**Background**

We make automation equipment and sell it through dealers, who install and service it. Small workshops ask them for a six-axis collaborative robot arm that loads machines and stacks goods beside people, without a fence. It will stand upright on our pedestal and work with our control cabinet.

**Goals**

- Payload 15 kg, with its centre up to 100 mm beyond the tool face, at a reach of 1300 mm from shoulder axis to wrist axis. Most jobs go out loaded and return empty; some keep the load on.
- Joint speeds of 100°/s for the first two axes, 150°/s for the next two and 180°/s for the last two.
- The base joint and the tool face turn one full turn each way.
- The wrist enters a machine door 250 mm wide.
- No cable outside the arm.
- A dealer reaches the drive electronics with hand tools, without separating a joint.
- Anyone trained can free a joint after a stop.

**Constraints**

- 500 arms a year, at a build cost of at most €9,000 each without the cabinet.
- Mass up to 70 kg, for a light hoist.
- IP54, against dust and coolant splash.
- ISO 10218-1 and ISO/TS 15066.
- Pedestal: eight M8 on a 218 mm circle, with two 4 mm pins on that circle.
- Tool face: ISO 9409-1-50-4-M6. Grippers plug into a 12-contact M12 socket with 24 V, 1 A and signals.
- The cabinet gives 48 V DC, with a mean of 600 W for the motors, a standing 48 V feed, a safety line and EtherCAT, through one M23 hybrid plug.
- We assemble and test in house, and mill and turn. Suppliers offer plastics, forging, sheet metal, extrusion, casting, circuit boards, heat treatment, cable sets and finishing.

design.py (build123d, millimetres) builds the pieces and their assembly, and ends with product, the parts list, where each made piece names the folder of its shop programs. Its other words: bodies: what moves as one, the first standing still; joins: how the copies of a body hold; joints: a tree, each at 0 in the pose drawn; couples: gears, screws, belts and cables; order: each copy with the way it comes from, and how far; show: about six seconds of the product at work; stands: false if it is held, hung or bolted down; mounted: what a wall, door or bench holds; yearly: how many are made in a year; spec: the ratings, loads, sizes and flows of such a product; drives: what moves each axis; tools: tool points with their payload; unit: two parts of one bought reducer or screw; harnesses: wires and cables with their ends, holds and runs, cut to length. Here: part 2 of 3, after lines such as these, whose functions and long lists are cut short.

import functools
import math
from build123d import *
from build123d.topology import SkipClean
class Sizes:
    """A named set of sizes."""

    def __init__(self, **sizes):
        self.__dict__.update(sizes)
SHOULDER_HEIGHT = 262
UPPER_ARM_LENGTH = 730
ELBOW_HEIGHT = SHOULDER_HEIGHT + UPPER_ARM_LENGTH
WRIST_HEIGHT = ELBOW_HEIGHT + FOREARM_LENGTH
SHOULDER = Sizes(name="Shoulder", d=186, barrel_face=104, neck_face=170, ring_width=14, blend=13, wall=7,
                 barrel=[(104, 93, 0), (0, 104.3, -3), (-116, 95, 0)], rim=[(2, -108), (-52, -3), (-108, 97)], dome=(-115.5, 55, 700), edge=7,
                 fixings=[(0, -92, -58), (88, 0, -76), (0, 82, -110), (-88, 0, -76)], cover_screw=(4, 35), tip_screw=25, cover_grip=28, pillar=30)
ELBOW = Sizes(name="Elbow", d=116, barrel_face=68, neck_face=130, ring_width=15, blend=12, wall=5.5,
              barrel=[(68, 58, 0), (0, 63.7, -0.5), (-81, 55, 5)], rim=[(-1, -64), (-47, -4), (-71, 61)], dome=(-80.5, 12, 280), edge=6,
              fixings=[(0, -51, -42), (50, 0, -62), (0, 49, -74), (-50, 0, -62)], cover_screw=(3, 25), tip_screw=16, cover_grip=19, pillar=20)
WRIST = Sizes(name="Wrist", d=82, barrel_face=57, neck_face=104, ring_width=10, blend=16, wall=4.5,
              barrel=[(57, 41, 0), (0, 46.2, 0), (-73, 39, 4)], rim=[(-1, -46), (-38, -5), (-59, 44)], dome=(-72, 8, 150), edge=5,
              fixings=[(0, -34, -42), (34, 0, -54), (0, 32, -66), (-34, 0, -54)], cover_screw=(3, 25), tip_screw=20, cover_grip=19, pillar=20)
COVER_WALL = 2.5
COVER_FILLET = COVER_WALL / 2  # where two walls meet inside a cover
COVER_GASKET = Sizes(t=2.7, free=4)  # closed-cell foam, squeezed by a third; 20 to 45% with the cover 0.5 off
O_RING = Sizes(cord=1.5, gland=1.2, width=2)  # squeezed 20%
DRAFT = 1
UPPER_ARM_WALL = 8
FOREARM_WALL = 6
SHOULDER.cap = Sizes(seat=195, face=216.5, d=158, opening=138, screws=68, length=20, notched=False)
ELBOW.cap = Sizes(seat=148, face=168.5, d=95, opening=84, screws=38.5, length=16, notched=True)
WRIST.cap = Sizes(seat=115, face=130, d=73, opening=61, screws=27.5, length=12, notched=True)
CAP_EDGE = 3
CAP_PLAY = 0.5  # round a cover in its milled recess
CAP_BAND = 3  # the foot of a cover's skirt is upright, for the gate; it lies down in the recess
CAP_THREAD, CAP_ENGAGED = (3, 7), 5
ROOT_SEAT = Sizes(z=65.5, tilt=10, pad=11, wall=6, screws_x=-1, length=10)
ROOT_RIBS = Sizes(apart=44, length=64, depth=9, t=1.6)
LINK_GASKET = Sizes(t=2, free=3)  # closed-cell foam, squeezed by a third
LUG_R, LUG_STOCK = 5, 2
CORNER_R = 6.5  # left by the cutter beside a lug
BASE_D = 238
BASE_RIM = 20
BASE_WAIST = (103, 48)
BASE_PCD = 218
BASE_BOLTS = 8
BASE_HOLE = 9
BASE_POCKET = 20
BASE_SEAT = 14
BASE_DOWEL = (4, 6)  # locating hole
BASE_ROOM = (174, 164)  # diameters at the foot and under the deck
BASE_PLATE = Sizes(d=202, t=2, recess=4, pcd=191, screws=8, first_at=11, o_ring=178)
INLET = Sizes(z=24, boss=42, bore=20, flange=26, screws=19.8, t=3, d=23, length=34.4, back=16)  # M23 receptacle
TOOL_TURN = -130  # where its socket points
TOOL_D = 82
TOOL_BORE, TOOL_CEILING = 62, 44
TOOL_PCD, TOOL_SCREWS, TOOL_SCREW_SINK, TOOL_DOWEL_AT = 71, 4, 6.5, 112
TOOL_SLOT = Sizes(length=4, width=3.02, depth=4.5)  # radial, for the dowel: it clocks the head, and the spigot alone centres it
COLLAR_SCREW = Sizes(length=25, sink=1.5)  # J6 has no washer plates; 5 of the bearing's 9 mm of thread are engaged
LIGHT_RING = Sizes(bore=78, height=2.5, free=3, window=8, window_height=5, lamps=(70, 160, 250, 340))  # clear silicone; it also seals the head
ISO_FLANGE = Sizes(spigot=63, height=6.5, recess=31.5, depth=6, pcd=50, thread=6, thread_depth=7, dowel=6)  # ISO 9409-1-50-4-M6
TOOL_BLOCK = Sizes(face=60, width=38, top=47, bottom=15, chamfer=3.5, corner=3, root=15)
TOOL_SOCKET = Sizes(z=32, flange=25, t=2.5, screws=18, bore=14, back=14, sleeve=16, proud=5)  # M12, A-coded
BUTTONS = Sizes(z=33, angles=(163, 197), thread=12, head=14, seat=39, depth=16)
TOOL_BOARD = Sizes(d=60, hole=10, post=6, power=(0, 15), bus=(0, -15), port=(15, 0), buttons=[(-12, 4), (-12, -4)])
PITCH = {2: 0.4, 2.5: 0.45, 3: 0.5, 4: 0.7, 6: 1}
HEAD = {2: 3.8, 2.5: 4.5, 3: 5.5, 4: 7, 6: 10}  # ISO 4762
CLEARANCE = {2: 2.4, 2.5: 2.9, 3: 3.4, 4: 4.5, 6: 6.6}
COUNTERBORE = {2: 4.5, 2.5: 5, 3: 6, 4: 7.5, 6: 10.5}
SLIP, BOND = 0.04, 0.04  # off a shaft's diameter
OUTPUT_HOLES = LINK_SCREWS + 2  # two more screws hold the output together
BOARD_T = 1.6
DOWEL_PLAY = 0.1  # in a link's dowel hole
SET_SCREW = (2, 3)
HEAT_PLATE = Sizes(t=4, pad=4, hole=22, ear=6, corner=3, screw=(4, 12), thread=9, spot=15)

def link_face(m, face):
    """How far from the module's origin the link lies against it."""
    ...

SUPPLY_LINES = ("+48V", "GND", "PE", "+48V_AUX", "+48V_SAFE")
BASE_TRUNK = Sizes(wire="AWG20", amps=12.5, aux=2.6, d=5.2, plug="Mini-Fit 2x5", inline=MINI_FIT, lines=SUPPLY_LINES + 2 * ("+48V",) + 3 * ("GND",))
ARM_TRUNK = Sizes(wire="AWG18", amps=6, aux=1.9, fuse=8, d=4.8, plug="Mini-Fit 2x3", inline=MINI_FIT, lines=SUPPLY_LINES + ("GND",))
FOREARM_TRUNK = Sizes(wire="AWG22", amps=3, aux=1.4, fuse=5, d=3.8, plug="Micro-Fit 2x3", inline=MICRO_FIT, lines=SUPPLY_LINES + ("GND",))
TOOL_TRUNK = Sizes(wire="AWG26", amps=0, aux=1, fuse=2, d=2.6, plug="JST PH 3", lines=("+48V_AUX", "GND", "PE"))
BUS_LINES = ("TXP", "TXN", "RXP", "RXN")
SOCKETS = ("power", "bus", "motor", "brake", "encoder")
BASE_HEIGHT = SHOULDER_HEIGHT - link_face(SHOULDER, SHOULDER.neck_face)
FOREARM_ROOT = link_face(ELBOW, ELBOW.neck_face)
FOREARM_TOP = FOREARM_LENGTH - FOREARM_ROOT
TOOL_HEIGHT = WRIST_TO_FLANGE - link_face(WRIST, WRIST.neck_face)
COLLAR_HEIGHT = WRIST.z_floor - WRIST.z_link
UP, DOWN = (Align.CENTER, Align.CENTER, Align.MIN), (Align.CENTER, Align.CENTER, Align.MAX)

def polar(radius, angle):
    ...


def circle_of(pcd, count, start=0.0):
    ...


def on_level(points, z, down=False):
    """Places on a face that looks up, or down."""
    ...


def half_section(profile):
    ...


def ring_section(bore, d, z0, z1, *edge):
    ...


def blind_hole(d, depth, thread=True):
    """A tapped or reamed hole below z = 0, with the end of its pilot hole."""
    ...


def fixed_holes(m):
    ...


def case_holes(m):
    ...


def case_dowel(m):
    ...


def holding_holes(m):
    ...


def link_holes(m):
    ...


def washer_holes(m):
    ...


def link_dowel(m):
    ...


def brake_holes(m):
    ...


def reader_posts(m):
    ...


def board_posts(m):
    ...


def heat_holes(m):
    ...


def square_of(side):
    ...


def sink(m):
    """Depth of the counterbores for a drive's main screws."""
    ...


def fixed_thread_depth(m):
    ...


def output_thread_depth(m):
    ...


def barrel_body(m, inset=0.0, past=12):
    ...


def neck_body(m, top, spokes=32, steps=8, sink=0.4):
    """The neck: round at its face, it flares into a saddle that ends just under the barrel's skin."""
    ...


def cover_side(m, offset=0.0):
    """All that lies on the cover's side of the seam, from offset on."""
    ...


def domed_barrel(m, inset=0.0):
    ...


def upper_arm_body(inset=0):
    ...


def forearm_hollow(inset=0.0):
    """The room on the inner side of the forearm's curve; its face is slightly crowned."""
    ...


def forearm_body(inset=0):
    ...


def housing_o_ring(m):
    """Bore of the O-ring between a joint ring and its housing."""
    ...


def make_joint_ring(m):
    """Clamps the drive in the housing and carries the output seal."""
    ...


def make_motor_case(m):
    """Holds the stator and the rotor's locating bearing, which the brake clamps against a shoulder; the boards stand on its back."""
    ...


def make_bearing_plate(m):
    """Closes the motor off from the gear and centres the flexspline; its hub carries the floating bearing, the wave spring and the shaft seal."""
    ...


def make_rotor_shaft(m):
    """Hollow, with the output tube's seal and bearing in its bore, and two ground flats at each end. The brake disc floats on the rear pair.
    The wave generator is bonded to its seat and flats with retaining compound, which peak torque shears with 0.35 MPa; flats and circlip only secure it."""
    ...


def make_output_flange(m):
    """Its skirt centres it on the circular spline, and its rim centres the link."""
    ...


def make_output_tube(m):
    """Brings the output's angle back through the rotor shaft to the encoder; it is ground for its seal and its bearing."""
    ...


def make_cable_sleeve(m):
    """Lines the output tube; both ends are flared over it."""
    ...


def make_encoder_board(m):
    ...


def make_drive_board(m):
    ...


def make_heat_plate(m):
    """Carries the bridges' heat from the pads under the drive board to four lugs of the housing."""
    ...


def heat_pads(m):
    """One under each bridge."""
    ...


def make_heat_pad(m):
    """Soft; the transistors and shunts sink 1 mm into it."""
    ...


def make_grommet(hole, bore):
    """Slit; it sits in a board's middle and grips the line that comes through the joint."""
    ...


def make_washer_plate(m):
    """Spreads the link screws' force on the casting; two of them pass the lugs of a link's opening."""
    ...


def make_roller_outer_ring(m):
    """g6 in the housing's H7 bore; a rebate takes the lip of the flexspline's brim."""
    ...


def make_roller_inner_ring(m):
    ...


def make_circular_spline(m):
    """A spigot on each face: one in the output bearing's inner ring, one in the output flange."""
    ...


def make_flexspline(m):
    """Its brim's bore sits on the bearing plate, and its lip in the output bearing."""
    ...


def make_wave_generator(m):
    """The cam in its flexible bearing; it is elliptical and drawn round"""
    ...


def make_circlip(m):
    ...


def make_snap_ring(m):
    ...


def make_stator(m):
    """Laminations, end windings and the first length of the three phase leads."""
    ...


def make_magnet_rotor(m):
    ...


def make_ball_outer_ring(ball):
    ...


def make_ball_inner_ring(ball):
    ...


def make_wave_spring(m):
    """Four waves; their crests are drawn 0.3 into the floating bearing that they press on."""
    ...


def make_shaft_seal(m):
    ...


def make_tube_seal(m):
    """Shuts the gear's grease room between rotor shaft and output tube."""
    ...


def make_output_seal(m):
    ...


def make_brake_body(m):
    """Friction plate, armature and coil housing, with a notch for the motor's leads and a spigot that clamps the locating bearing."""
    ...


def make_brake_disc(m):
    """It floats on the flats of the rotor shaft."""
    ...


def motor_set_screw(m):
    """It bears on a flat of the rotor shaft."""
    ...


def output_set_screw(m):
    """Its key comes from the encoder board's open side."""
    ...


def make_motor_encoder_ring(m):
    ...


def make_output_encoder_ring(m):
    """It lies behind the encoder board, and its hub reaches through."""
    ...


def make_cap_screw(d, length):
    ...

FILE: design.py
@functools.cache
def make_button_screw(d, length):
    with BuildPart() as screw:
        revolve(half_section([(0, -length), (d / 2, -length, 0.12 * d), (d / 2, 0), (0.95 * d, 0), (0.95 * d, 0.1 * d), (0.75 * d, 0.35 * d), (0.42 * d, 0.55 * d), (0, 0.55 * d)]), Axis.Z)
        with BuildSketch(Plane.XY.offset(0.55 * d)):
            RegularPolygon((d - 1) / 2, 6, major_radius=False)
        extrude(amount=-0.4 * d, mode=Mode.SUBTRACT)
    return screw.part


@functools.cache
def make_set_screw(d, length):
    with BuildPart() as screw:
        revolve(half_section([(0, -length), (d / 2, -length, 0.12 * d), (d / 2, 0), (0, 0)]), Axis.Z)
        with BuildSketch():
            RegularPolygon(0.225 * d, 6, major_radius=False)
        extrude(amount=-0.6 * d, mode=Mode.SUBTRACT)
    return screw.part


@functools.cache
def make_dowel(d, length):
    with BuildPart() as pin:
        Cylinder(d / 2, length, align=UP)
        chamfer(pin.edges().filter_by(GeomType.CIRCLE), 0.1 * d)
    return pin.part


def make_o_ring(bore):
    with BuildPart() as ring:
        Torus((bore + O_RING.cord) / 2, O_RING.cord / 2)
    return ring.part


def standoff_threads(d, length):
    """Length of the stud and depth of the tapped end."""
    return (8, 9) if d == 4 else (6, min(8, length - 1))


@functools.cache
def make_standoff(d, length):
    stud, depth = standoff_threads(d, length)
    with BuildPart() as standoff:
        with BuildSketch():
            RegularPolygon({2.5: 4.5, 3: 5.5, 4: 7}[d] / 2, 6, major_radius=False)
        extrude(amount=length)
        Cylinder(d / 2, stud, align=DOWN)
        with Locations((0, 0, length)):
            Hole(d / 2, depth)
    return standoff.part


# ================================================================ module housings and covers
def drive_planes(m):
    """The barrel's drive and the neck's, in the module."""
    return Plane((m.barrel_face, 0, 0), x_dir=(0, 0, 1), z_dir=(1, 0, 0)), Plane.XY.offset(m.neck_face)


def fixing_plane(m, k):
    """On the seat of a cover screw: z toward the cover, x away from the barrel's axis."""
    y, z, seat = m.fixings[k]
    return Plane((seat, y, z), x_dir=(0, y, z), z_dir=(-1, 0, 0))


def cover_grip(m, k):
    """From a cover screw's seat to the end of its tube; the one at the cover's tip is shorter."""
    return m.cover_grip - (m.cover_screw[1] - m.tip_screw) * (k == 2)


def lug_planes(m):
    return [fixing_plane(m, k).offset(-cover_grip(m, k) - m.pillar * (k == 0)) for k in range(4)]


def lug_sizes(m):
    """Spot face and thread depth of a cover lug."""
    return (10, 10) if m.cover_screw[0] == 4 else (8, 7)


def heat_plate_plane(m):
    """The face of the heat plate that lies on its lugs; z toward the cover."""
    return Plane((m.barrel_face + m.z_board + HEAT_PLATE.pad + HEAT_PLATE.t, 0, 0), x_dir=(0, 0, 1), z_dir=(-1, 0, 0))


def heat_lug_planes(m):
    places = [heat_plate_plane(m).from_local_coords(p) for p in heat_holes(m)] if m.heat else []
    return [Plane(p, x_dir=(0, p.Y, 0), z_dir=(-1, 0, 0)) for p in places]


@functools.cache
def module_skin(m):
    with BuildPart() as skin:
        add(barrel_body(m))
        add(neck_body(m, m.neck_face))
    return skin.part


def module_room(m):
    """What the core leaves free, between the two seat rings and the cover's opening."""
    x_ring, z_ring = (face + m.z_seat - m.seat_depth for face in (m.barrel_face, m.neck_face))
    spot, depth = lug_sizes(m)
    with BuildPart() as neck:
        Cylinder(m.d / 2 - m.wall, z_ring, align=UP, rotation=(0, 0, 140))
        fillet(neck.edges().sort_by(Axis.Z)[-1], 3)
        with Locations(Plane.YZ.offset(x_ring)):
            Cylinder(m.roller.d / 2 + m.wall, m.d, align=UP, mode=Mode.SUBTRACT)
        with Locations((0, 0, z_ring)):
            Cylinder(m.case_d / 2 + 1.5, z_ring - m.neck_face - m.z_rear + 2.5, align=DOWN)
    with BuildPart() as room:
        add(barrel_body(m, m.wall, 14))
        split(bisect_by=Plane.YZ.offset(x_ring), keep=Keep.BOTTOM)
        add(neck.part)
        for lugs, width, thread in ((lug_planes(m), spot + 2, depth), (heat_lug_planes(m), 2 * HEAT_PLATE.ear, HEAT_PLATE.thread)):
            for lug in lugs:
                with BuildSketch(lug.offset(LUG_STOCK)):
                    with Locations((7, 0)):
                        SlotCenterToCenter(14, width)
                extrude(amount=-LUG_STOCK - thread - 4, mode=Mode.SUBTRACT)
    return room.part


def drive_bore_profile(m):
    end = m.z_seat - m.seat_depth - 0.5
    return [(0, end), (m.seat_bore / 2, end), (m.seat_bore / 2, m.z_seat), (m.roller.d / 2, m.z_seat), (m.roller.d / 2, -0.6), (m.roller.d / 2 + 1.6, 1), (0, 1)]


def clocking_hole(m):
    """The case's dowel only turns a drive the right way round; the bore centres it."""
    return m.case_dowel[0] + 0.2


def make_module_housing(m):
    """Barrel and neck in one casting, bored for two drives."""
    spot, depth = lug_sizes(m)
    with BuildPart() as housing:
        add(module_skin(m))
        split(bisect_by=Plane.YZ.offset(m.barrel_face), keep=Keep.BOTTOM)
        add(cover_side(m), mode=Mode.SUBTRACT)
        add(module_room(m), mode=Mode.SUBTRACT)
        for face in drive_planes(m):
            with Locations(face):
                add(Solid.revolve(half_section(drive_bore_profile(m)), 360, Axis.Z), mode=Mode.SUBTRACT)
                with Locations(*on_level(fixed_holes(m), m.z_seat)):
                    add(blind_hole(m.screw, fixed_thread_depth(m)), mode=Mode.SUBTRACT)
                with Locations(*on_level(case_holes(m), m.z_seat)):
                    Cylinder(COUNTERBORE[m.case_screw[0]] / 2, m.case_screw[0] + 0.5, align=DOWN, mode=Mode.SUBTRACT)
                with Locations(*on_level(case_dowel(m), m.z_seat)):
                    Cylinder(clocking_hole(m) / 2, m.case_flange + 0.5, align=DOWN, mode=Mode.SUBTRACT)
        for lug in heat_lug_planes(m):
            with Locations(lug):
                Cylinder(HEAT_PLATE.spot / 2, LUG_STOCK + 1, align=UP, mode=Mode.SUBTRACT)
                add(blind_hole(HEAT_PLATE.screw[0], HEAT_PLATE.thread), mode=Mode.SUBTRACT)
        with Locations(*lug_planes(m)):
            Cylinder(spot / 2, m.d, align=UP, mode=Mode.SUBTRACT)
            add(blind_hole(m.cover_screw[0], depth), mode=Mode.SUBTRACT)
    return housing.part


def screw_pocket(m, k, wall=0.0):
    """The recess for a cover screw's head, open to the side where the barrel tapers; with wall, the boss round it."""
    width = HEAD[m.cover_screw[0]] + 1 + 2 * wall
    with BuildPart() as pocket:
        with BuildSketch(fixing_plane(m, k).offset(-COVER_WALL * bool(wall))):
            if k == 2:
                Circle(width / 2)
            else:
                with Locations((12, 0)):
                    SlotCenterToCenter(24, width)
        extrude(amount=m.d / 3, taper=-DRAFT)
    return pocket.part


def screw_tubes(m):
    """The tubes that carry the cover screws' force down to the lugs, and their holes."""
    hole, lean = CLEARANCE[m.cover_screw[0]] / 2, math.tan(math.radians(0.6))
    ends = [(cover_grip(m, k), fixing_plane(m, k).offset(-cover_grip(m, k))) for k in range(4)]
    return ([Solid.make_cone(hole + 1.7, hole + 1.7 + lean * grip, grip - 1, end) for grip, end in ends],
            [Solid.make_cone(hole + lean * grip, hole, grip, end) for grip, end in ends])


def cover_room(m):
    """The inside of a slanted cover, rounded where the screw bosses meet its wall."""
    hollow, bosses = domed_barrel(m, COVER_WALL), [screw_pocket(m, k, 1.8) for k in range(4)]
    with BuildPart() as room, SkipClean():
        add(hollow, clean=False)
        add(bosses, clean=False, mode=Mode.SUBTRACT)
    return room.part.fillet(COVER_FILLET, room.edges(Select.NEW))


def make_module_cover(m):
    room, pockets, (tubes, holes) = cover_room(m), [screw_pocket(m, k) for k in range(4)], screw_tubes(m)
    with BuildPart() as cover:
        add(domed_barrel(m))
        add(cover_side(m, COVER_GASKET.t), mode=Mode.INTERSECT)
        with SkipClean():
            add(room, clean=False, mode=Mode.SUBTRACT)
            add(tubes, clean=False)
            add(pockets, clean=False, mode=Mode.SUBTRACT)
            add(holes, clean=False, mode=Mode.SUBTRACT)
    return cover.part


def make_cover_gasket(m):
    with BuildPart() as gasket:
        add(barrel_body(m, 0.3))
        add(cover_side(m), mode=Mode.INTERSECT)
        add(cover_side(m, COVER_GASKET.free), mode=Mode.SUBTRACT)
        add(barrel_body(m, m.wall, 14), mode=Mode.SUBTRACT)
        fillet([e for e in gasket.edges() if e.length > m.d / 4], 1.5)
    return gasket.part


# ================================================================ links
def link_end_plane(m, z, beam_below=True):
    """The plane of a barrel's drive in a link; its -x points along the beam."""
    return Plane((m.barrel_face, 0, z), x_dir=(0, 0, 1 if beam_below else -1), z_dir=(1, 0, 0))


UPPER_ARM_ENDS = [(SHOULDER, link_end_plane(SHOULDER, 0, False)), (ELBOW, link_end_plane(ELBOW, UPPER_ARM_LENGTH))]
FOREARM_END = link_end_plane(WRIST, FOREARM_TOP)
FOREARM_ROOT_PLANE = Plane((0, 0, -ELBOW.z_link), x_dir=(-1, 0, 0), z_dir=(0, 0, 1))
BASE_PLANE = Plane((0, 0, BASE_HEIGHT + SHOULDER.z_link), x_dir=(0, -1, 0), z_dir=(0, 0, -1))


def link_dowel_hole(m):
    """Diameter and depth; it is blind, so that the pin is shut in. The pin only clocks the link: the flange's rim centres it, and the screws' friction carries the torque."""
    return m.dowel[0] + DOWEL_PLAY, m.dowel[1] / 2 + 0.5


def output_socket(m):
    """What is cut out of a link for an output flange: pilot bore, cable hole, screw circle and dowel hole."""
    r = m.spline_d / 2
    with BuildPart() as socket:
        revolve(half_section([(0, m.z_link - 1), (r + 1.6, m.z_link - 1), (r, m.z_link + 0.6), (r, m.z_output), (m.floor_hole / 2, m.z_output), (m.floor_hole / 2, m.z_floor + 1), (0, m.z_floor + 1)]), Axis.Z)
        with Locations(*on_level(link_holes(m), m.z_output)):
            Cylinder(CLEARANCE[m.screw] / 2, m.floor_t + 1, align=UP)
        with Locations(*on_level(link_dowel(m), m.z_output, down=True)):
            add(blind_hole(*link_dowel_hole(m), thread=False))
    return socket.part


def opening_outline(m):
    """The access opening over a screw circle, with a lug for each cover screw."""
    r, lug = m.cap.opening / 2, Vector(0, m.cap.screws)
    y = ((r - CORNER_R) ** 2 - (LUG_R + CORNER_R) ** 2 + lug.Y ** 2) / (2 * lug.Y)
    corner = Vector(math.sqrt((r - CORNER_R) ** 2 - y * y), y)
    on_lug, on_rim = lug + (corner - lug).normalized() * LUG_R, corner.normalized() * r
    with BuildSketch() as outline:
        with BuildLine():
            ThreePointArc((-on_lug.X, on_lug.Y), (0, lug.Y - LUG_R), on_lug)
            mirror(RadiusArc(on_lug, on_rim, CORNER_R), Plane.YZ)
            mirror(about=Plane.XZ)
            mirror(ThreePointArc(on_rim, (r, 0), (on_rim.X, -on_rim.Y)), Plane.YZ)
        make_face()
    return outline.sketch


def cap_holes(m):
    return circle_of(2 * m.cap.screws, 2, 90)


def cap_seat(m):
    """z of a link cover's seat over its drive."""
    return m.cap.seat - m.barrel_face


def end_pads(m, plane):
    """The metal that the core leaves under a screw circle and under a cover's seat."""
    r = m.d / 2
    floor = [(0, 0), (r + m.z_floor, 0), (r - 3, m.z_floor + 1.5), (0, m.z_floor + 1.5)]
    seat = [(0, cap_seat(m) - 10), (r - 3, cap_seat(m) - 10), (r + 37, cap_seat(m) + 30), (0, cap_seat(m) + 30)]
    return [plane.location * Solid.revolve(half_section(p), 360, Axis.Z) for p in (floor, seat)]


def face_relief(m):
    """Radius to which a link's inner side is faced."""
    return m.d / 2 + 30


def link_end_cuts(m, plane):
    """All that is machined at a link end that lies against a barrel."""
    cuts = [Solid.make_cylinder(face_relief(m), m.z_link), output_socket(m), Solid.make_cylinder(m.cap.d / 2 + CAP_PLAY, 40, Plane.XY.offset(cap_seat(m))),
            Solid.extrude(Pos(0, 0, m.z_floor) * opening_outline(m).face(), (0, 0, cap_seat(m) - m.z_floor + 1)), *[place * blind_hole(*CAP_THREAD) for place in on_level(cap_holes(m), cap_seat(m))]]
    return [plane.location * cut for cut in cuts]


def upper_arm_room():
    with BuildPart() as room:
        add(upper_arm_body(UPPER_ARM_WALL))
        for m, plane in UPPER_ARM_ENDS:
            add(end_pads(m, plane), mode=Mode.SUBTRACT)
    return room.part


def make_upper_arm():
    with BuildPart() as arm:
        add(upper_arm_body())
        for m, plane in UPPER_ARM_ENDS:
            for cut in link_end_cuts(m, plane):
                add(cut, mode=Mode.SUBTRACT)
        add(upper_arm_room(), mode=Mode.SUBTRACT)
    return arm.part


ROOT_FLOOR = ELBOW.z_floor - ELBOW.z_link
ROOT_FACED = (83, 4)  # diameter and height of the back-faced seat of the J4 screws
ROOT_SEAT_AT = Pos(0, 0, ROOT_SEAT.z) * Rot(0, -ROOT_SEAT.tilt, 0)
ROOT_COVER_AT = ROOT_SEAT_AT * Pos(0, 0, LINK_GASKET.t)
ROOT_RECESS = 35  # at its deepest, beside the beam


def root_opening():
    """Cored; it only passes the driver and the plugs."""
    with BuildPart() as opening:
        extrude(Pos(0, 0, ROOT_FLOOR + 12) * opening_outline(ELBOW), ROOT_SEAT.z, dir=(0, 0, 1))
        split(bisect_by=Plane(ROOT_SEAT_AT).offset(2 * LUG_STOCK), keep=Keep.BOTTOM)
    return opening.part


def root_pad():
    """The metal that the core leaves under and round the root cover's recess; at the nose and the flanks it runs into the walls."""
    s, shift = ROOT_SEAT, 4
    return ROOT_SEAT_AT * Solid.make_cylinder(ELBOW.cap.d / 2 + CAP_PLAY + s.wall + shift, s.pad + 2 * ROOT_RECESS, Plane((-shift, 0, -s.pad), x_dir=(-1, 0, 0)))


def forearm_room():
    with BuildPart() as room:
        add(forearm_body(FOREARM_WALL))
        split(bisect_by=Plane.XY.offset(ROOT_FLOOR + 1.5), keep=Keep.TOP)
        add(end_pads(WRIST, FOREARM_END), mode=Mode.SUBTRACT)
        add(root_pad(), mode=Mode.SUBTRACT)
    return room.part


def root_holes():
    """Set back, so that the slanted threads lie in the middle of the upright lugs."""
    return [(ROOT_SEAT.screws_x, y) for _, y in cap_holes(ELBOW)]


def make_forearm():
    with BuildPart() as arm:
        add(forearm_body())
        with Locations(ROOT_SEAT_AT):
            Cylinder(ELBOW.cap.d / 2 + CAP_PLAY, ROOT_RECESS, align=UP, rotation=(0, 0, 200), mode=Mode.SUBTRACT)
        for cut in (*link_end_cuts(WRIST, FOREARM_END), FOREARM_ROOT_PLANE.location * output_socket(ELBOW), root_opening(), forearm_room()):
            add(cut, mode=Mode.SUBTRACT)
        with Locations((0, 0, ROOT_FLOOR)):
            Cylinder(ROOT_FACED[0] / 2, ROOT_FACED[1], align=UP, mode=Mode.SUBTRACT)
        with Locations(ROOT_SEAT_AT):
            with Locations(*root_holes()):
                add(blind_hole(*CAP_THREAD), mode=Mode.SUBTRACT)
    return arm.part


def cap_height(m):
    return m.cap.face - m.cap.seat - LINK_GASKET.t


def skirt_section(r, height, draft, band):
    """Half a round cover, or the room in it; the outside has an upright band under its draft."""
    foot = [(r, 0), (r, CAP_BAND)] if band else [(r, 0)]
    return half_section([(0, 0), *foot, (r - height * math.tan(math.radians(draft)), height), (0, height)])


def cap_body(m, inset=0.0):
    height = cap_height(m) - inset
    with BuildPart() as body:
        revolve(skirt_section(m.cap.d / 2 - inset, height, 1.5 * DRAFT, band=not inset), Axis.Z)
        fillet(body.edges().sort_by(Axis.Z)[-1], max(CAP_EDGE - inset, 1))
    return body.part


def cap_screw_seat(cap):
    return cap.length - CAP_ENGAGED - LINK_GASKET.t


def cap_pockets(m, wall=0.0):
    """The recesses for the two screw heads; with wall, the bosses round them."""
    width = HEAD[3] + 0.7 + 2 * wall
    with BuildPart() as pockets:
        with BuildSketch(Plane.XY.offset(cap_screw_seat(m.cap) - wall)):
            with PolarLocations(m.cap.screws, 2, 90):
                if m.cap.notched:
                    with Locations((6, 0)):
                        SlotCenterToCenter(12, width)
                else:
                    Circle(width / 2)
        extrude(amount=cap_height(m), taper=-DRAFT)
    return pockets.solids()


def cap_tubes(points, seat, top, radius):
    """The tubes that carry the screws' force down to the link's lugs, and their holes."""
    hole, foot = CLEARANCE[3] / 2, LINK_GASKET.t
    feet = [Plane((x, y, -foot)) for x, y in points]
    return [Solid.make_cone(radius, radius + 0.2, top + foot, at) for at in feet], [Solid.make_cone(hole + 0.2, hole, seat + foot, at) for at in feet]


def link_cover_tubes(m):
    return cap_tubes(cap_holes(m), cap_screw_seat(m.cap), cap_screw_seat(m.cap) - 1, 3.2)


def link_cover_room(m):
    with BuildPart() as room:
        add(cap_body(m, COVER_WALL))
        add(cap_pockets(m, 1.6), mode=Mode.SUBTRACT)
    return room.part


def make_link_cover(m):
    """A shallow cap with two screw bosses that stop on the link's lugs."""
    tubes, holes = link_cover_tubes(m)
    with BuildPart() as cover:
        add(cap_body(m))
        add(link_cover_room(m), mode=Mode.SUBTRACT)
        add(tubes)
        add(cap_pockets(m), mode=Mode.SUBTRACT)
        add(holes, mode=Mode.SUBTRACT)
    return cover.part


def link_gasket_sizes(m):
    return m.cap.d - 8, m.cap.d + 0.4


def make_link_gasket(m):
    with BuildPart() as gasket:
        revolve(ring_section(*link_gasket_sizes(m), 0, LINK_GASKET.free), Axis.Z)
    return gasket.part


def over_root_cover(inset):
    """All that lies over the cover's face, from inset below it."""
    return ROOT_COVER_AT.inverse() * forearm_hollow(inset)


def root_cover_body(inset=0.0):
    with BuildPart() as body:
        revolve(Rot(0, 0, 200) * skirt_section(ELBOW.cap.d / 2 - inset, ROOT_RECESS, DRAFT, band=not inset), Axis.Z)
        add(over_root_cover(inset), mode=Mode.SUBTRACT)
    return body.part


def root_cover_room():
    with BuildPart() as room:
        add(root_cover_body(COVER_WALL))
        fillet(room.faces().sort_by(SortBy.AREA)[-1].edges(), COVER_FILLET)
    return room.part


def root_cover_ribs():
    r = ROOT_RIBS
    with BuildPart() as ribs:
        with BuildSketch(Plane.XY.offset(ROOT_RECESS / 2)):
            with GridLocations(0, r.apart, 1, 2):
                Rectangle(r.length, r.t)
        extrude(amount=-ROOT_RECESS, taper=0.5)
        add(over_root_cover(COVER_WALL + r.depth), mode=Mode.INTERSECT)
        add(over_root_cover(COVER_WALL / 2), mode=Mode.SUBTRACT)
    return ribs.solids()


def root_cover_tubes():
    return cap_tubes(root_holes(), cap_screw_seat(ROOT_SEAT), cap_screw_seat(ROOT_SEAT) + 1.3, 4)


def root_cover_pockets():
    return [place * Solid.make_cone(3.05, 3.15, 5) for place in on_level(root_holes(), cap_screw_seat(ROOT_SEAT))]


def make_root_cover():
    """Its face follows the forearm's curve, and its skirt stands on the flat gasket; two ribs stiffen it, and two screw bosses stop on the lugs."""
    tubes, holes = root_cover_tubes()
    with BuildPart() as cover:
        add(root_cover_body())
        add(root_cover_room(), mode=Mode.SUBTRACT)
        add([*root_cover_ribs(), *tubes])
        add(root_cover_pockets(), mode=Mode.SUBTRACT)
        add(holes, mode=Mode.SUBTRACT)
    return cover.part


# ================================================================ base
INLET_PLANE = Plane((0, BASE_D / 2, INLET.z), x_dir=(1, 0, 0), z_dir=(0, 1, 0))
BASE_DECK = BASE_HEIGHT + SHOULDER.z_link - SHOULDER.z_floor


def base_bolts():
    return circle_of(BASE_PCD, BASE_BOLTS, 180 / BASE_BOLTS)


def base_plate_holes():
    return circle_of(BASE_PLATE.pcd, BASE_PLATE.screws, BASE_PLATE.first_at)


def base_body(stock=0.0):
    """The flared foot with the inlet's boss; stock is left under the foot and, with draft, on the boss's face."""
    with BuildPart() as body:
        with BuildSketch(Plane.XZ):
            with BuildLine():
                rim, top = (BASE_D / 2 - 0.5, BASE_RIM), (SHOULDER.d / 2, BASE_HEIGHT)
                Polyline(top, (0, BASE_HEIGHT), (0, -stock), (BASE_D / 2, -stock), rim)
                ThreePointArc(rim, BASE_WAIST, top)
            make_face()
        revolve(axis=Axis.Z)
        with BuildSketch(Plane.XZ.offset(-BASE_D / 2 - stock)) as boss:
            with Locations((0, -stock)):
                Trapezoid(INLET.boss, INLET.boss + stock, 87, align=(Align.CENTER, Align.MIN))
            fillet(boss.vertices().group_by(Axis.Y)[-1], 6)
        extrude(amount=30)
        if stock:
            split(bisect_by=Plane((0, BASE_D / 2 + stock, -2 * stock), z_dir=(0, 1, 0.022)), keep=Keep.BOTTOM)
    return body.part


def make_base():
    with BuildPart() as base:
        add(base_body())
        revolve(half_section([(0, 0), (BASE_PLATE.d / 2 + 0.5, 0), (BASE_PLATE.d / 2 + 0.5, BASE_PLATE.recess), (BASE_ROOM[0] / 2, BASE_PLATE.recess), (BASE_ROOM[1] / 2, BASE_DECK - 2, 5),
                              (SHOULDER.cap.opening / 2, BASE_DECK - 2), (SHOULDER.cap.opening / 2, BASE_DECK), (0, BASE_DECK)]), Axis.Z, mode=Mode.SUBTRACT)
        revolve(ring_section(BASE_PLATE.o_ring, BASE_PLATE.o_ring + 2 * O_RING.width, 0, BASE_PLATE.recess + O_RING.gland), Axis.Z, mode=Mode.SUBTRACT)
        add(BASE_PLANE.location * output_socket(SHOULDER), mode=Mode.SUBTRACT)
        with BuildSketch(Plane.XY.offset(BASE_SEAT)):
            with PolarLocations(BASE_PCD / 2 + 10, BASE_BOLTS, 180 / BASE_BOLTS):
                SlotCenterToCenter(20, BASE_POCKET)
        extrude(amount=BASE_HEIGHT, mode=Mode.SUBTRACT)
        with PolarLocations(BASE_PCD / 2, BASE_BOLTS, 180 / BASE_BOLTS):
            Hole(BASE_HOLE / 2)
        with Locations(*on_level(circle_of(BASE_PCD, 2), 0, down=True)):
            add(blind_hole(*BASE_DOWEL, thread=False), mode=Mode.SUBTRACT)
        with Locations(*on_level(base_plate_holes(), BASE_PLATE.recess, down=True)):
            add(blind_hole(3, 8), mode=Mode.SUBTRACT)
        with Locations(INLET_PLANE):
            Hole(INLET.bore / 2, 40)
            with Locations(*square_of(INLET.screws)):
                add(blind_hole(3, 7), mode=Mode.SUBTRACT)
    return base.part


def make_base_plate():
    with BuildPart() as plate:
        Cylinder(BASE_PLATE.d / 2, BASE_PLATE.t, align=UP)
        with Locations(*base_plate_holes()):
            Hole(CLEARANCE[3] / 2)
    return plate.part


def inlet_contacts():
    """Those of the supply lines stand round those of the bus."""
    return circle_of(13, len(SUPPLY_LINES), 90), circle_of(4, len(BUS_LINES), 45)


def make_inlet_socket():
    s = INLET
    with BuildPart() as socket:
        with BuildSketch():
            RectangleRounded(s.flange, s.flange, 3)
            with Locations(*square_of(s.screws)):
                Circle(1.6, mode=Mode.SUBTRACT)
        extrude(amount=s.t)
        revolve(half_section([(0, -s.back), (s.bore / 2 - 0.1, -s.back, 0.5), (s.bore / 2 - 0.1, 0), (10.5, 0), (10.5, s.length - 14), (s.d / 2 - 0.4, s.length - 13), (s.d / 2 - 0.4, s.length, 0.5),
                              (9.5, s.length), (9.5, s.length - 12), (0, s.length - 12)]), Axis.Z)
        for points, d in zip(inlet_contacts(), (2, 1)):
            with Locations(*on_level(points, s.length - 12)):
                Cylinder(d / 2, 8, align=UP)
    return socket.part


# ================================================================ tool head
TOOL_SOCKET_PLANE = Plane((TOOL_BLOCK.face, 0, TOOL_SOCKET.z), x_dir=(0, 1, 0), z_dir=(1, 0, 0))
BUTTON_PLANES = [Plane((*polar(BUTTONS.seat, a), BUTTONS.z), x_dir=(0, 0, 1), z_dir=polar(1, a)) for a in BUTTONS.angles]
TOOL_SHOULDER = TOOL_HEIGHT - ISO_FLANGE.height


def tool_screws():
    return circle_of(TOOL_PCD, TOOL_SCREWS, 45)


def tool_dowel():
    return [polar(TOOL_PCD / 2, TOOL_DOWEL_AT)]


def tool_slot():
    with BuildSketch() as slot:
        with Locations(*tool_dowel()):
            SlotOverall(TOOL_SLOT.length, TOOL_SLOT.width, rotation=TOOL_DOWEL_AT)
    return slot.sketch


def tool_collar_profile():
    m, spigot = WRIST, (TOOL_BORE - SLIP) / 2
    floor = m.z_output - m.z_link
    return [(m.spline_d / 2, 0, 0.6), (TOOL_D / 2 - 1, 0), (TOOL_D / 2, 4), (TOOL_D / 2, COLLAR_HEIGHT, 0.3), (spigot, COLLAR_HEIGHT), (spigot, COLLAR_HEIGHT + 2, 0.5),
            (m.spline_d / 2, COLLAR_HEIGHT + 2), (m.spline_d / 2, COLLAR_HEIGHT), (m.floor_hole / 2, COLLAR_HEIGHT, 0.5), (m.floor_hole / 2, floor), (m.spline_d / 2, floor)]

def make_tool_collar():
    with BuildPart() as collar:
        revolve(half_section(tool_collar_profile()), Axis.Z)
        with Locations(*on_level(link_holes(WRIST), COLLAR_HEIGHT)):
            CounterBoreHole(CLEARANCE[WRIST.screw] / 2, COUNTERBORE[WRIST.screw] / 2, COLLAR_SCREW.sink)
        with Locations(*holding_holes(WRIST)):
            Hole(3 / 2)
        with Locations(*on_level(link_dowel(WRIST), WRIST.z_output - WRIST.z_link, down=True)):
            add(blind_hole(*link_dowel_hole(WRIST), thread=False), mode=Mode.SUBTRACT)
        with Locations(*on_level(tool_screws(), COLLAR_HEIGHT)):
            add(blind_hole(4, 8), mode=Mode.SUBTRACT)
        with Locations(*on_level(tool_dowel(), COLLAR_HEIGHT)):
            add(blind_hole(3, 4, thread=False), mode=Mode.SUBTRACT)
    return collar.part


def make_light_ring():
    with BuildPart() as ring:
        revolve(ring_section(LIGHT_RING.bore, TOOL_D, 0, LIGHT_RING.free), Axis.Z)
    return ring.part


def tool_head_outline():
    b = TOOL_BLOCK
    with BuildSketch() as outline:
        Circle(TOOL_D / 2)
        Rectangle(b.face, b.width, align=(Align.MIN, Align.CENTER))
        fillet(outline.vertices().group_by(Axis.X)[-2], b.root)
        fillet(outline.vertices().group_by(Axis.X)[-1], b.corner)
    return outline.sketch


def make_tool_head():
    """A cup with the ISO tool face on top and the socket's block at its side."""
    b, f, low = TOOL_BLOCK, ISO_FLANGE, COLLAR_HEIGHT
    rebate = LIGHT_RING.bore / 2 - 0.1
    with BuildPart() as head:
        extrude(Pos(0, 0, b.bottom) * tool_head_outline(), b.top - b.bottom)
        with Locations(Location((b.face, 0, b.bottom), (0, 45, 0))):
            Box(b.chamfer * math.sqrt(2), TOOL_D, b.chamfer * math.sqrt(2), mode=Mode.SUBTRACT)
        revolve(half_section([(0, low), (rebate, low), (rebate, low + LIGHT_RING.height), (TOOL_D / 2, low + LIGHT_RING.height), (TOOL_D / 2, TOOL_SHOULDER, 1),
                              (f.spigot / 2, TOOL_SHOULDER), (f.spigot / 2, TOOL_HEIGHT, 0.5), (f.recess / 2, TOOL_HEIGHT, 0.5), (f.recess / 2, TOOL_HEIGHT - f.depth), (0, TOOL_HEIGHT - f.depth)]), Axis.Z)
        revolve(half_section([(0, low), (TOOL_BORE / 2 + 0.5, low), (TOOL_BORE / 2, low + 0.5), (TOOL_BORE / 2, TOOL_CEILING), (0, TOOL_CEILING)]), Axis.Z, mode=Mode.SUBTRACT)
        with BuildSketch(Plane.XY.offset(low)):  # windows from the lamps to the light ring
            for turn in LIGHT_RING.lamps[:2]:
                SlotOverall(LIGHT_RING.bore + 1.6, LIGHT_RING.window, rotation=turn)
        extrude(amount=LIGHT_RING.window_height, mode=Mode.SUBTRACT)
        with Locations(*on_level(tool_screws(), TOOL_SHOULDER)):
            CounterBoreHole(CLEARANCE[4] / 2, COUNTERBORE[4] / 2, TOOL_SCREW_SINK)
        extrude(Pos(0, 0, low) * tool_slot(), TOOL_SLOT.depth, mode=Mode.SUBTRACT)
        with Locations(*on_level(circle_of(f.pcd, 4, 45), TOOL_HEIGHT)):
            add(blind_hole(f.thread, f.thread_depth), mode=Mode.SUBTRACT)
        with Locations((f.pcd / 2, 0, TOOL_HEIGHT)):
            add(blind_hole(f.dowel, f.depth, thread=False), mode=Mode.SUBTRACT)
        with Locations(TOOL_SOCKET_PLANE):
            Hole(TOOL_SOCKET.bore / 2, b.face - 20)
            with Locations(*square_of(TOOL_SOCKET.screws)):
                add(blind_hole(2.5, 7), mode=Mode.SUBTRACT)
        with Locations(*BUTTON_PLANES):
            Hole(BUTTONS.thread / 2, 15)
            Cylinder(BUTTONS.head / 2 + 0.5, 5, align=UP, mode=Mode.SUBTRACT)
    return head.part


def tool_board_outline():
    with BuildSketch() as outline:
        Circle(TOOL_BOARD.d / 2)
        Circle(TOOL_BOARD.hole / 2, mode=Mode.SUBTRACT)
        with Locations(*holding_holes(WRIST)):
            Circle(1.6, mode=Mode.SUBTRACT)
    return outline.sketch


def make_tool_board():
    with BuildPart() as board:
        extrude(tool_board_outline(), BOARD_T)
    return board.part


def make_tool_socket():
    s = TOOL_SOCKET
    with BuildPart() as socket:
        with BuildSketch():
            RectangleRounded(s.flange, s.flange, 2.5)
            with Locations(*square_of(s.screws)):
                Circle(CLEARANCE[2.5] / 2, mode=Mode.SUBTRACT)
        extrude(amount=s.t)
        revolve(half_section([(0, -s.back), (s.bore / 2 - 0.1, -s.back, 0.5), (s.bore / 2 - 0.1, s.proud), (0, s.proud)]), Axis.Z)
        revolve(half_section([(4.1, -4), (6, -4), (6, 1), (s.sleeve / 2, 1), (s.sleeve / 2, s.proud), (4.1, s.proud)]), Axis.Z, mode=Mode.SUBTRACT)
        with Locations(*on_level(circle_of(6, 9) + circle_of(2.4, 3), s.proud)):
            Hole(0.35, 6)
    return socket.part


def make_tool_socket_sleeve():
    """The socket's bright ring, into which the plug's nut is screwed."""
    with BuildPart() as sleeve:
        revolve(ring_section(12, TOOL_SOCKET.sleeve, 1, TOOL_SOCKET.proud), Axis.Z)
        chamfer(sleeve.edges().filter_by(GeomType.CIRCLE).group_by(Axis.Z)[-1], 0.5)
    return sleeve.part


def make_push_button():
    b = BUTTONS
    with BuildPart() as button:
        revolve(half_section([(0, -b.depth), (5, -b.depth, 0.5), (5, -9), (b.thread / 2, -9), (b.thread / 2, 0), (b.head / 2, 0), (b.head / 2, 1.5, 0.5), (4.8, 1.5), (4.8, 0.8), (4.5, 0.8), (4.5, 1.8, 0.3), (0, 1.8)]), Axis.Z)
    return button.part


# ================================================================ where everything stands
SHOULDER.at = Pos(0, 0, SHOULDER_HEIGHT) * Rot(180, 0, 0)
ELBOW.at = Pos(0, 0, ELBOW_HEIGHT)
WRIST.at = Pos(0, 0, WRIST_HEIGHT)
UPPER_ARM_AT = Pos(0, 0, SHOULDER_HEIGHT)
FOREARM_AT = Pos(0, 0, ELBOW_HEIGHT + FOREARM_ROOT)
TOOL_AT = Pos(0, 0, WRIST_HEIGHT + link_face(WRIST, WRIST.neck_face)) * Rot(0, 0, TOOL_TURN)


def joint_of(number, m, neck, link, turn, travel):
    """A drive in its module: neck says which of the two it is, turn how its output is clocked."""
    at = m.at * drive_planes(m)[neck].location
    return Sizes(name=f"J{number}", number=number, m=m, neck=neck, second=1 - number % 2, link=link, at=at, out=at * Rot(0, 0, turn), travel=travel,
                 trunk=(BASE_TRUNK, ARM_TRUNK, FOREARM_TRUNK, TOOL_TRUNK)[number // 2])


J1, J2, J3, J4, J5, J6 = JOINTS = [joint_of(1, SHOULDER, 1, "base", 90, 360), joint_of(2, SHOULDER, 0, "upper arm", 0, 135), joint_of(3, ELBOW, 0, "upper arm", 0, 153),
                                   joint_of(4, ELBOW, 1, "forearm", 180, 360), joint_of(5, WRIST, 0, "forearm", 0, 180), joint_of(6, WRIST, 1, "tool", TOOL_TURN, 360)]
RING_TERMINAL = 0.8  # lies under the earth screw


def threads(d, points, z0, z1):
    return [{"male": False, "d": d, "pitch": PITCH[d], "from": [x, y, z0], "to": [x, y, z1]} for x, y in points]


def made(folder, material, finish):
    return {"folder": folder.lower().replace(" ", "_"), "material": material, "finish": finish}


def bought(name, material, finish, grams, **more):
    return {"bought": name, "material": material, "finish": finish, "grams": grams, **more}


def cap_screw(d, length):
    return {"bought": f"ISO4762 M{d}x{length}"}


def sealing_screw(d, length, head="cap"):
    """For screws that pass from outside into the sealed room; the O-ring under the head is not drawn"""
    return bought(f"socket {head} head sealing screw M{d} x {length}", "stainless steel", "stainless steel", round(0.006 * d * d * (length + 2 * d), 1),
                  threads=[{"male": True, "d": d, "pitch": PITCH[d], "from": [0, 0, 0], "to": [0, 0, -length]}])


def o_ring(bore):
    return {"bought": f"ORING {bore}x{O_RING.cord}"}


def standoff(d, length):
    stud, depth = standoff_threads(d, length)
    return bought(f"male-female hexagon standoff M{d} x {length} + {stud}, brass", "brass", "brass", round(0.024 * d * d * length, 1),
                  threads=[{"male": True, "d": d, "pitch": PITCH[d], "from": [0, 0, 0], "to": [0, 0, -stud]}, *threads(d, [(0, 0)], length, length - depth)])


@functools.cache
def drive_pieces(m):
    """Each piece of a drive: what it turns with, its function, its entry in the product, and the places of its copies."""
    s, b = m.motor, m.brake
    gear = f"strain wave reducer, hollow hat component set {m.gear}, high torque, {m.ratio} to 1, peak {m.peak} N m"
    motor = f"frameless torque motor {s.d} x {s.stack}, bore {s.bore}, {s.torque} N m, 48 V, winding for {s.amps} A"
    roller = f"crossed roller bearing {m.roller.bore} x {m.roller.d} x {m.roller.w}, with screw holes"
    brake = f"spring-applied hollow shaft brake {b.torque} N m, 48 V, {b.d} x {b.h}"
    balls = [Pos(0, 0, m.z_rear_ball), Pos(0, 0, m.z_front_ball)]

    def own(role, make, entry, places=(Location(),)):
        return Sizes(role=role, make=functools.partial(make, m), entry=entry, places=places)

    def screws(role, d, length, places):
        return Sizes(role=role, make=functools.partial(make_cap_screw, d, length), entry=cap_screw(d, length), places=places)

    def bearing_ring(role, ball, inner, places):
        entry = bought(f"thin section ball bearing {ball.name}-2RS, {ball.bore} x {ball.d} x {ball.w}", "bearing steel", "ground steel", ball.grams[inner])
        return Sizes(role=role, make=functools.partial(make_ball_inner_ring if inner else make_ball_outer_ring, ball), entry=entry, places=places)

    def encoder_ring(role, make, bore, screw):
        thread = {"male": False, "d": SET_SCREW[0], "pitch": PITCH[SET_SCREW[0]], "from": list(screw.origin), "to": list(screw.offset(bore / 2 - abs(screw.origin.X)).origin)}
        return own(role, make, bought(f"magnetic vernier encoder ring {m.tracks.d}, {m.tracks.pairs} and {m.tracks.pairs - 1} pole pairs, bore {bore}", "bonded ferrite on a steel hub", "dark grey plastic",
                                      round(m.tracks.d ** 2 / 160), threads=[thread]))

    def set_screw(role, screw):
        return Sizes(role=role, make=functools.partial(make_set_screw, *SET_SCREW), entry={"bought": "ISO4026 M{}x{}".format(*SET_SCREW)}, places=[screw.location])

    def dowel(role, d, length, places):
        return Sizes(role=role, make=functools.partial(make_dowel, d, length), entry={"bought": f"ISO2338 {d}x{length}"}, places=places)

    return {
        "motor case": own("fixed", make_motor_case, made(f"{m.name} motor case", "aluminium 6061-T6", "aluminium")),
        "stator": own("fixed", make_stator, bought(motor, "laminated silicon steel and copper", "copper", s.grams[0])),
        "wave spring": own("fixed", make_wave_spring, bought(f"wave spring washer for bearing {m.ball.name}, free height {m.spring.free}, {m.spring.newtons} N", "spring steel", "bright steel", round(m.ball.d ** 2 / 2900, 1), flexible=True)),
        "rotor bearing outer ring": bearing_ring("fixed", m.ball, False, balls),
        "rotor bearing inner ring": bearing_ring("rotor", m.ball, True, balls),
        "snap ring": own("rotor", make_snap_ring, bought(f"external circlip without lugs SW {m.ball.bore} x {m.snap.t}", "spring steel", "blackened steel", round(m.ball.bore / 14))),
        "rotor shaft": own("rotor", make_rotor_shaft, made(f"{m.name} rotor shaft", "alloy steel 42CrMo4", "bright steel")),
        "magnet rotor": own("rotor", make_magnet_rotor, bought(motor, "steel ring with neodymium magnets", "nickel", s.grams[1])),
        "tube bearing outer ring": bearing_ring("rotor", m.tube_ball, False, [Pos(0, 0, m.z_brake)]),
        "tube bearing inner ring": bearing_ring("output", m.tube_ball, True, [Pos(0, 0, m.z_brake)]),
        "tube seal": own("rotor", make_tube_seal, bought("shaft seal {} x {} x {}".format(m.tube.d, *m.tube.seal), "rubber NBR", "black rubber", round(m.tube.d / 14, 1))),
        "bearing plate": own("fixed", make_bearing_plate, made(f"{m.name} bearing plate", "aluminium 6061-T6", "aluminium")),
        "shaft seal": own("fixed", make_shaft_seal, bought(f"shaft seal {m.ball.bore} x {m.lip.d} x {m.lip.w}", "rubber NBR", "black rubber", round(m.lip.d / 15))),
        "flexspline": own("fixed", make_flexspline, bought(gear, "alloy steel", "bright steel", m.gear_grams[1])),
        "wave generator": own("rotor", make_wave_generator, bought(gear, "bearing steel", "bright steel", m.gear_grams[2])),
        "circlip": own("rotor", make_circlip, bought(f"external circlip DIN 471 {m.shaft_d} x {m.clip.t}", "spring steel", "blackened steel", round(m.shaft_d ** 2 / 280))),
        "output bearing outer ring": own("fixed", make_roller_outer_ring, bought(roller, "bearing steel", "ground steel", m.roller.grams[0],
                                                                                 threads=threads(m.case_screw[0], case_holes(m), m.z_brim, m.z_brim + 2.5 * m.case_screw[0]))),
        "output bearing inner ring": own("output", make_roller_inner_ring, bought(roller, "bearing steel", "ground steel", m.roller.grams[1],
                                                                                  threads=threads(m.screw, circle_of(m.out_pcd, OUTPUT_HOLES), m.z_spline_seat, m.z_spline_seat - output_thread_depth(m)))),
        "case screw": screws("fixed", *m.case_screw, on_level(case_holes(m), m.z_seat, down=True)),
        "case dowel": dowel("fixed", *m.case_dowel, on_level(case_dowel(m), m.z_seat - m.case_flange - 0.2)),
        "circular spline": own("output", make_circular_spline, bought(gear, "cast iron", "grey steel", m.gear_grams[0])),
        "output flange": own("output", make_output_flange, made(f"{m.name} output flange", "steel C45", "blackened steel")),
        "output tube": own("output", make_output_tube, made(f"{m.name} output tube", "stainless steel 304", "stainless steel")),
        "cable sleeve": own("output", make_cable_sleeve, {**made(f"{m.name} cable sleeve", "PTFE", "white plastic"), "set": True}),
        "flange screw": screws("output", m.screw, m.hold_length, on_level(holding_holes(m), m.z_output - sink(m))),
        "link dowel": dowel("output", *m.dowel, on_level(link_dowel(m), m.z_output - m.dowel[1] / 2)),
        "brake": own("fixed", make_brake_body, bought(brake, "mild steel S235", "zinc steel", b.grams[0])),
        "brake disc": own("rotor", make_brake_disc, bought(brake, "steel hub and disc with linings", "black linings", b.grams[1])),
        "brake screw": screws("fixed", *b.screw, on_level(brake_holes(m), m.z_brake, down=True)),
        "motor encoder ring": encoder_ring("rotor", make_motor_encoder_ring, m.shaft_d, motor_set_screw(m)),
        "motor encoder set screw": set_screw("rotor", motor_set_screw(m)),
        "output encoder ring": encoder_ring("output", make_output_encoder_ring, m.tube.seat, output_set_screw(m)),
        "output encoder set screw": set_screw("output", output_set_screw(m)),
        "encoder post": Sizes(role="fixed", make=functools.partial(make_standoff, m.post, m.reader_post), entry=standoff(m.post, m.reader_post), places=on_level(reader_posts(m), m.z_rear, down=True)),
        "encoder board": own("fixed", make_encoder_board, made(f"{m.name} encoder board", "FR4", "green"), on_level([(0, 0)], m.z_reader, down=True)),
        "encoder screw": screws("fixed", m.post, 6, on_level(reader_posts(m), m.z_reader - BOARD_T, down=True)),
        "joint ring": own("fixed", make_joint_ring, made(f"{m.name} joint ring", "aluminium 6061-T6", "polished aluminium")),
        "output seal": own("fixed", make_output_seal, bought(f"shaft seal {m.spline_d} x {m.seal.d} x {m.seal.w}", "rubber NBR", "black rubber", round(m.seal.d * m.seal.w / 60))),
        "housing seal": Sizes(role="fixed", make=functools.partial(make_o_ring, housing_o_ring(m)), entry=o_ring(housing_o_ring(m)), places=[Pos(0, 0, O_RING.gland / 2)]),
        "ring screw": screws("fixed", m.screw, m.fixed_length, on_level(fixed_holes(m), m.ring_width - sink(m))),
    }


def piece_frame(j, name):
    """An output is clocked with its link, but for its encoder ring."""
    return j.out if drive_pieces(j.m)[name].role == "output" and "encoder" not in name else j.at


def in_drives(m, name):
    """All copies of a piece in a module's two drives."""
    piece = drive_pieces(m)[name]
    shape = piece.make()
    return [piece_frame(j, name) * place * shape for j in JOINTS if j.m is m for place in piece.places]


def washer_places(m):
    return [j.out * Pos(0, 0, m.z_floor) * Rot(0, 0, turn) for j in JOINTS[:5] if j.m is m for turn in (0, 180)]


def link_screw_places(m):
    return [plate * place for plate in washer_places(m) for place in on_level(washer_holes(m), m.washer.t)]


def of(j, *names):
    """The names of those pieces' copies in one drive."""
    return [f"{j.m.name} {name}-{j.second * count + k + 1}" for name in names for count in [len(drive_pieces(j.m)[name].places)] for k in range(count)]


def barrel_joint(m):
    return next(j for j in JOINTS if j.m is m and not j.neck)


def board_at(m):
    return barrel_joint(m).at * on_level([(0, 0)], m.z_board, down=True)[0]


def tie_post_at(m):
    """It stands in place of one of the board's screws."""
    return board_at(m) * Pos(*board_posts(m)[0], BOARD_T)


def socket_ref(j, kind):
    return f"J{len(SOCKETS) * j.second + SOCKETS.index(kind) + 1}"


def socket_at(j, kind):
    """On the drive board; the neck's sockets lie opposite the barrel's."""
    return tuple(v * (-1 if j.neck else 1) for v in getattr(j.m.board, kind))


def heat_plate_at(m):
    return m.at * heat_plate_plane(m).location


def cap_at(m):
    return barrel_joint(m).out * Pos(0, 0, cap_seat(m) + LINK_GASKET.t)


def bracket_at(j):
    return j.out * Pos(-j.m.bracket_r, 0, j.m.z_output) * Rot(0, 0, 180)


def point(frame, x, y, z):
    return [round(v, 2) for v in (frame * Pos(x, y, z)).position]


def way(frame, x, y, z):
    return [round(v, 4) for v in (frame * Pos(x, y, z)).position - frame.position]


def placed(frame, places, shape):
    return [frame * place * shape for place in places]


TOOL_BOARD_AT = TOOL_AT * Pos(0, 0, COLLAR_HEIGHT + TOOL_BOARD.post)

if __name__ == "__main__":
    assembly = Compound(children=[
        make_base(),  # Base-1
        Pos(0, 0, BASE_PLATE.recess + O_RING.gland / 2) * make_o_ring(BASE_PLATE.o_ring),  # Base seal-1
        Pos(0, 0, BASE_PLATE.recess - BASE_PLATE.t) * make_base_plate(),  # Base plate-1
        *[place * make_button_screw(3, 8) for place in on_level(base_plate_holes(), BASE_PLATE.recess - BASE_PLATE.t, down=True)],  # Base plate screw
        INLET_PLANE.location * make_inlet_socket(),  # Inlet socket-1
        *placed(INLET_PLANE.location, on_level(square_of(INLET.screws), INLET.t), make_cap_screw(3, 8)),  # Inlet screw
        SHOULDER.at * make_module_housing(SHOULDER),  # Shoulder housing-1
        *in_drives(SHOULDER, "motor case"),  # Shoulder motor case
        *in_drives(SHOULDER, "stator"),  # Shoulder stator
        *in_drives(SHOULDER, "wave spring"),  # Shoulder wave spring
        *in_drives(SHOULDER, "rotor bearing outer ring"),  # Shoulder rotor bearing outer ring
        *in_drives(SHOULDER, "rotor bearing inner ring"),  # Shoulder rotor bearing inner ring
        *in_drives(SHOULDER, "rotor shaft"),  # Shoulder rotor shaft
        *in_drives(SHOULDER, "snap ring"),  # Shoulder snap ring
        *in_drives(SHOULDER, "magnet rotor"),  # Shoulder magnet rotor
        *in_drives(SHOULDER, "tube bearing outer ring"),  # Shoulder tube bearing outer ring
        *in_drives(SHOULDER, "tube bearing inner ring"),  # Shoulder tube bearing inner ring
        *in_drives(SHOULDER, "tube seal"),  # Shoulder tube seal
        *in_drives(SHOULDER, "bearing plate"),  # Shoulder bearing plate
        *in_drives(SHOULDER, "shaft seal"),  # Shoulder shaft seal
        *in_drives(SHOULDER, "flexspline"),  # Shoulder flexspline
        *in_drives(SHOULDER, "wave generator"),  # Shoulder wave generator
        *in_drives(SHOULDER, "circlip"),  # Shoulder circlip
        *in_drives(SHOULDER, "output bearing outer ring"),  # Shoulder output bearing outer ring
        *in_drives(SHOULDER, "output bearing inner ring"),  # Shoulder output bearing inner ring
        *in_drives(SHOULDER, "case screw"),  # Shoulder case screw
        *in_drives(SHOULDER, "case dowel"),  # Shoulder case dowel
        *in_drives(SHOULDER, "circular spline"),  # Shoulder circular spline
        *in_drives(SHOULDER, "output flange"),  # Shoulder output flange
        *in_drives(SHOULDER, "output tube"),  # Shoulder output tube
        *in_drives(SHOULDER, "cable sleeve"),  # Shoulder cable sleeve
        *in_drives(SHOULDER, "flange screw"),  # Shoulder flange screw
        *in_drives(SHOULDER, "link dowel"),  # Shoulder link dowel
        *in_drives(SHOULDER, "brake"),  # Shoulder brake
        *in_drives(SHOULDER, "brake disc"),  # Shoulder brake disc
        *in_drives(SHOULDER, "brake screw"),  # Shoulder brake screw
        *in_drives(SHOULDER, "motor encoder ring"),  # Shoulder motor encoder ring
        *in_drives(SHOULDER, "motor encoder set screw"),  # Shoulder motor encoder set screw
        *in_drives(SHOULDER, "output encoder ring"),  # Shoulder output encoder ring
        *in_drives(SHOULDER, "output encoder set screw"),  # Shoulder output encoder set screw
        *in_drives(SHOULDER, "encoder post"),  # Shoulder encoder post
        *in_drives(SHOULDER, "encoder board"),  # Shoulder encoder board
        *in_drives(SHOULDER, "encoder screw"),  # Shoulder encoder screw
        *in_drives(SHOULDER, "joint ring"),  # Shoulder joint ring
        *in_drives(SHOULDER, "output seal"),  # Shoulder output seal
        *in_drives(SHOULDER, "housing seal"),  # Shoulder housing seal
        *in_drives(SHOULDER, "ring screw"),  # Shoulder ring screw
        *[place * make_washer_plate(SHOULDER) for place in washer_places(SHOULDER)],  # Shoulder washer plate
        *[place * make_cap_screw(SHOULDER.screw, SHOULDER.link_length) for place in link_screw_places(SHOULDER)],  # Shoulder link screw
        heat_plate_at(SHOULDER) * make_heat_plate(SHOULDER),  # Shoulder heat plate-1
        *placed(heat_plate_at(SHOULDER), on_level(heat_holes(SHOULDER), HEAT_PLATE.t), make_button_screw(*HEAT_PLATE.screw)),  # Shoulder heat plate screw
        *placed(heat_plate_at(SHOULDER), on_level(heat_pads(SHOULDER), HEAT_PLATE.t), make_heat_pad(SHOULDER)),  # Shoulder heat pad
        *placed(barrel_joint(SHOULDER).at, on_level(board_posts(SHOULDER), SHOULDER.z_rear, down=True), make_standoff(SHOULDER.post, SHOULDER.board_post)),  # Shoulder board post
        board_at(SHOULDER) * make_drive_board(SHOULDER),  # Shoulder drive board-1
        *placed(board_at(SHOULDER), on_level(board_posts(SHOULDER)[1:], BOARD_T), make_cap_screw(SHOULDER.post, 6)),  # Shoulder board screw
        tie_post_at(SHOULDER) * make_standoff(SHOULDER.post, SHOULDER.tie_post),  # Shoulder tie post-1
        board_at(SHOULDER) * make_grommet(SHOULDER.board.hole, barrel_joint(SHOULDER).trunk.d),  # Shoulder grommet-1
        SHOULDER.at * lug_planes(SHOULDER)[0].location * make_standoff(SHOULDER.cover_screw[0], SHOULDER.pillar),  # Shoulder cover pillar-1
        SHOULDER.at * make_cover_gasket(SHOULDER),  # Shoulder cover gasket-1
        SHOULDER.at * make_module_cover(SHOULDER),  # Shoulder cover-1
        *placed(SHOULDER.at, [fixing_plane(SHOULDER, k).location for k in (0, 1, 3)], make_cap_screw(*SHOULDER.cover_screw)),  # Shoulder cover screw
        SHOULDER.at * fixing_plane(SHOULDER, 2).location * make_cap_screw(SHOULDER.cover_screw[0], SHOULDER.tip_screw),  # Shoulder cover tip screw-1
        cap_at(SHOULDER) * Pos(0, 0, -LINK_GASKET.t) * make_link_gasket(SHOULDER),  # Shoulder link gasket-1
        cap_at(SHOULDER) * make_link_cover(SHOULDER),  # Shoulder link cover-1
        *placed(cap_at(SHOULDER), on_level(cap_holes(SHOULDER), cap_screw_seat(SHOULDER.cap)), make_cap_screw(3, SHOULDER.cap.length)),  # Shoulder link cover screw
        ELBOW.at * make_module_housing(ELBOW),  # Elbow housing-1
        *in_drives(ELBOW, "motor case"),  # Elbow motor case
        *in_drives(ELBOW, "stator"),  # Elbow stator
        *in_drives(ELBOW, "wave spring"),  # Elbow wave spring
        *in_drives(ELBOW, "rotor bearing outer ring"),  # Elbow rotor bearing outer ring
        *in_drives(ELBOW, "rotor bearing inner ring"),  # Elbow rotor bearing inner ring
        *in_drives(ELBOW, "rotor shaft"),  # Elbow rotor shaft
        *in_drives(ELBOW, "snap ring"),  # Elbow snap ring
        *in_drives(ELBOW, "magnet rotor"),  # Elbow magnet rotor
        *in_drives(ELBOW, "tube bearing outer ring"),  # Elbow tube bearing outer ring
        *in_drives(ELBOW, "tube bearing inner ring"),  # Elbow tube bearing inner ring
        *in_drives(ELBOW, "tube seal"),  # Elbow tube seal
        *in_drives(ELBOW, "bearing plate"),  # Elbow bearing plate
        *in_drives(ELBOW, "shaft seal"),  # Elbow shaft seal
        *in_drives(ELBOW, "flexspline"),  # Elbow flexspline
        *in_drives(ELBOW, "wave generator"),  # Elbow wave generator
        *in_drives(ELBOW, "circlip"),  # Elbow circlip
        *in_drives(ELBOW, "output bearing outer ring"),  # Elbow output bearing outer ring
        *in_drives(ELBOW, "output bearing inner ring"),  # Elbow output bearing inner ring
        *in_drives(ELBOW, "case screw"),  # Elbow case screw
        *in_drives(ELBOW, "case dowel"),  # Elbow case dowel
        *in_drives(ELBOW, "circular spline"),  # Elbow circular spline
        *in_drives(ELBOW, "output flange"),  # Elbow output flange
        *in_drives(ELBOW, "output tube"),  # Elbow output tube
        *in_drives(ELBOW, "cable sleeve"),  # Elbow cable sleeve
        *in_drives(ELBOW, "flange screw"),  # Elbow flange screw
        *in_drives(ELBOW, "link dowel"),  # Elbow link dowel
        *in_drives(ELBOW, "brake"),  # Elbow brake
        *in_drives(ELBOW, "brake disc"),  # Elbow brake disc
        *in_drives(ELBOW, "brake screw"),  # Elbow brake screw
        *in_drives(ELBOW, "motor encoder ring"),  # Elbow motor encoder ring
        *in_drives(ELBOW, "motor encoder set screw"),  # Elbow motor encoder set screw
        *in_drives(ELBOW, "output encoder ring"),  # Elbow output encoder ring
        *in_drives(ELBOW, "output encoder set screw"),  # Elbow output encoder set screw
        *in_drives(ELBOW, "encoder post"),  # Elbow encoder post
        *in_drives(ELBOW, "encoder board"),  # Elbow encoder board
        *in_drives(ELBOW, "encoder screw"),  # Elbow encoder screw
        *in_drives(ELBOW, "joint ring"),  # Elbow joint ring
        *in_drives(ELBOW, "output seal"),  # Elbow output seal
        *in_drives(ELBOW, "housing seal"),  # Elbow housing seal
        *in_drives(ELBOW, "ring screw"),  # Elbow ring screw
        *[place * make_washer_plate(ELBOW) for place in washer_places(ELBOW)],  # Elbow washer plate
        *[place * make_cap_screw(ELBOW.screw, ELBOW.link_length) for place in link_screw_places(ELBOW)],  # Elbow link screw
        heat_plate_at(ELBOW) * make_heat_plate(ELBOW),  # Elbow heat plate-1
        *placed(heat_plate_at(ELBOW), on_level(heat_holes(ELBOW), HEAT_PLATE.t), make_button_screw(*HEAT_PLATE.screw)),  # Elbow heat plate screw
        *placed(heat_plate_at(ELBOW), on_level(heat_pads(ELBOW), HEAT_PLATE.t), make_heat_pad(ELBOW)),  # Elbow heat pad
        *placed(barrel_joint(ELBOW).at, on_level(board_posts(ELBOW), ELBOW.z_rear, down=True), make_standoff(ELBOW.post, ELBOW.board_post)),  # Elbow board post
        board_at(ELBOW) * make_drive_board(ELBOW),  # Elbow drive board-1
        *placed(board_at(ELBOW), on_level(board_posts(ELBOW)[1:], BOARD_T), make_cap_screw(ELBOW.post, 6)),  # Elbow board screw
        tie_post_at(ELBOW) * make_standoff(ELBOW.post, ELBOW.tie_post),  # Elbow tie post-1
        board_at(ELBOW) * make_grommet(ELBOW.board.hole, barrel_joint(ELBOW).trunk.d),  # Elbow grommet-1
        ELBOW.at * lug_planes(ELBOW)[0].location * make_standoff(ELBOW.cover_screw[0], ELBOW.pillar),  # Elbow cover pillar-1
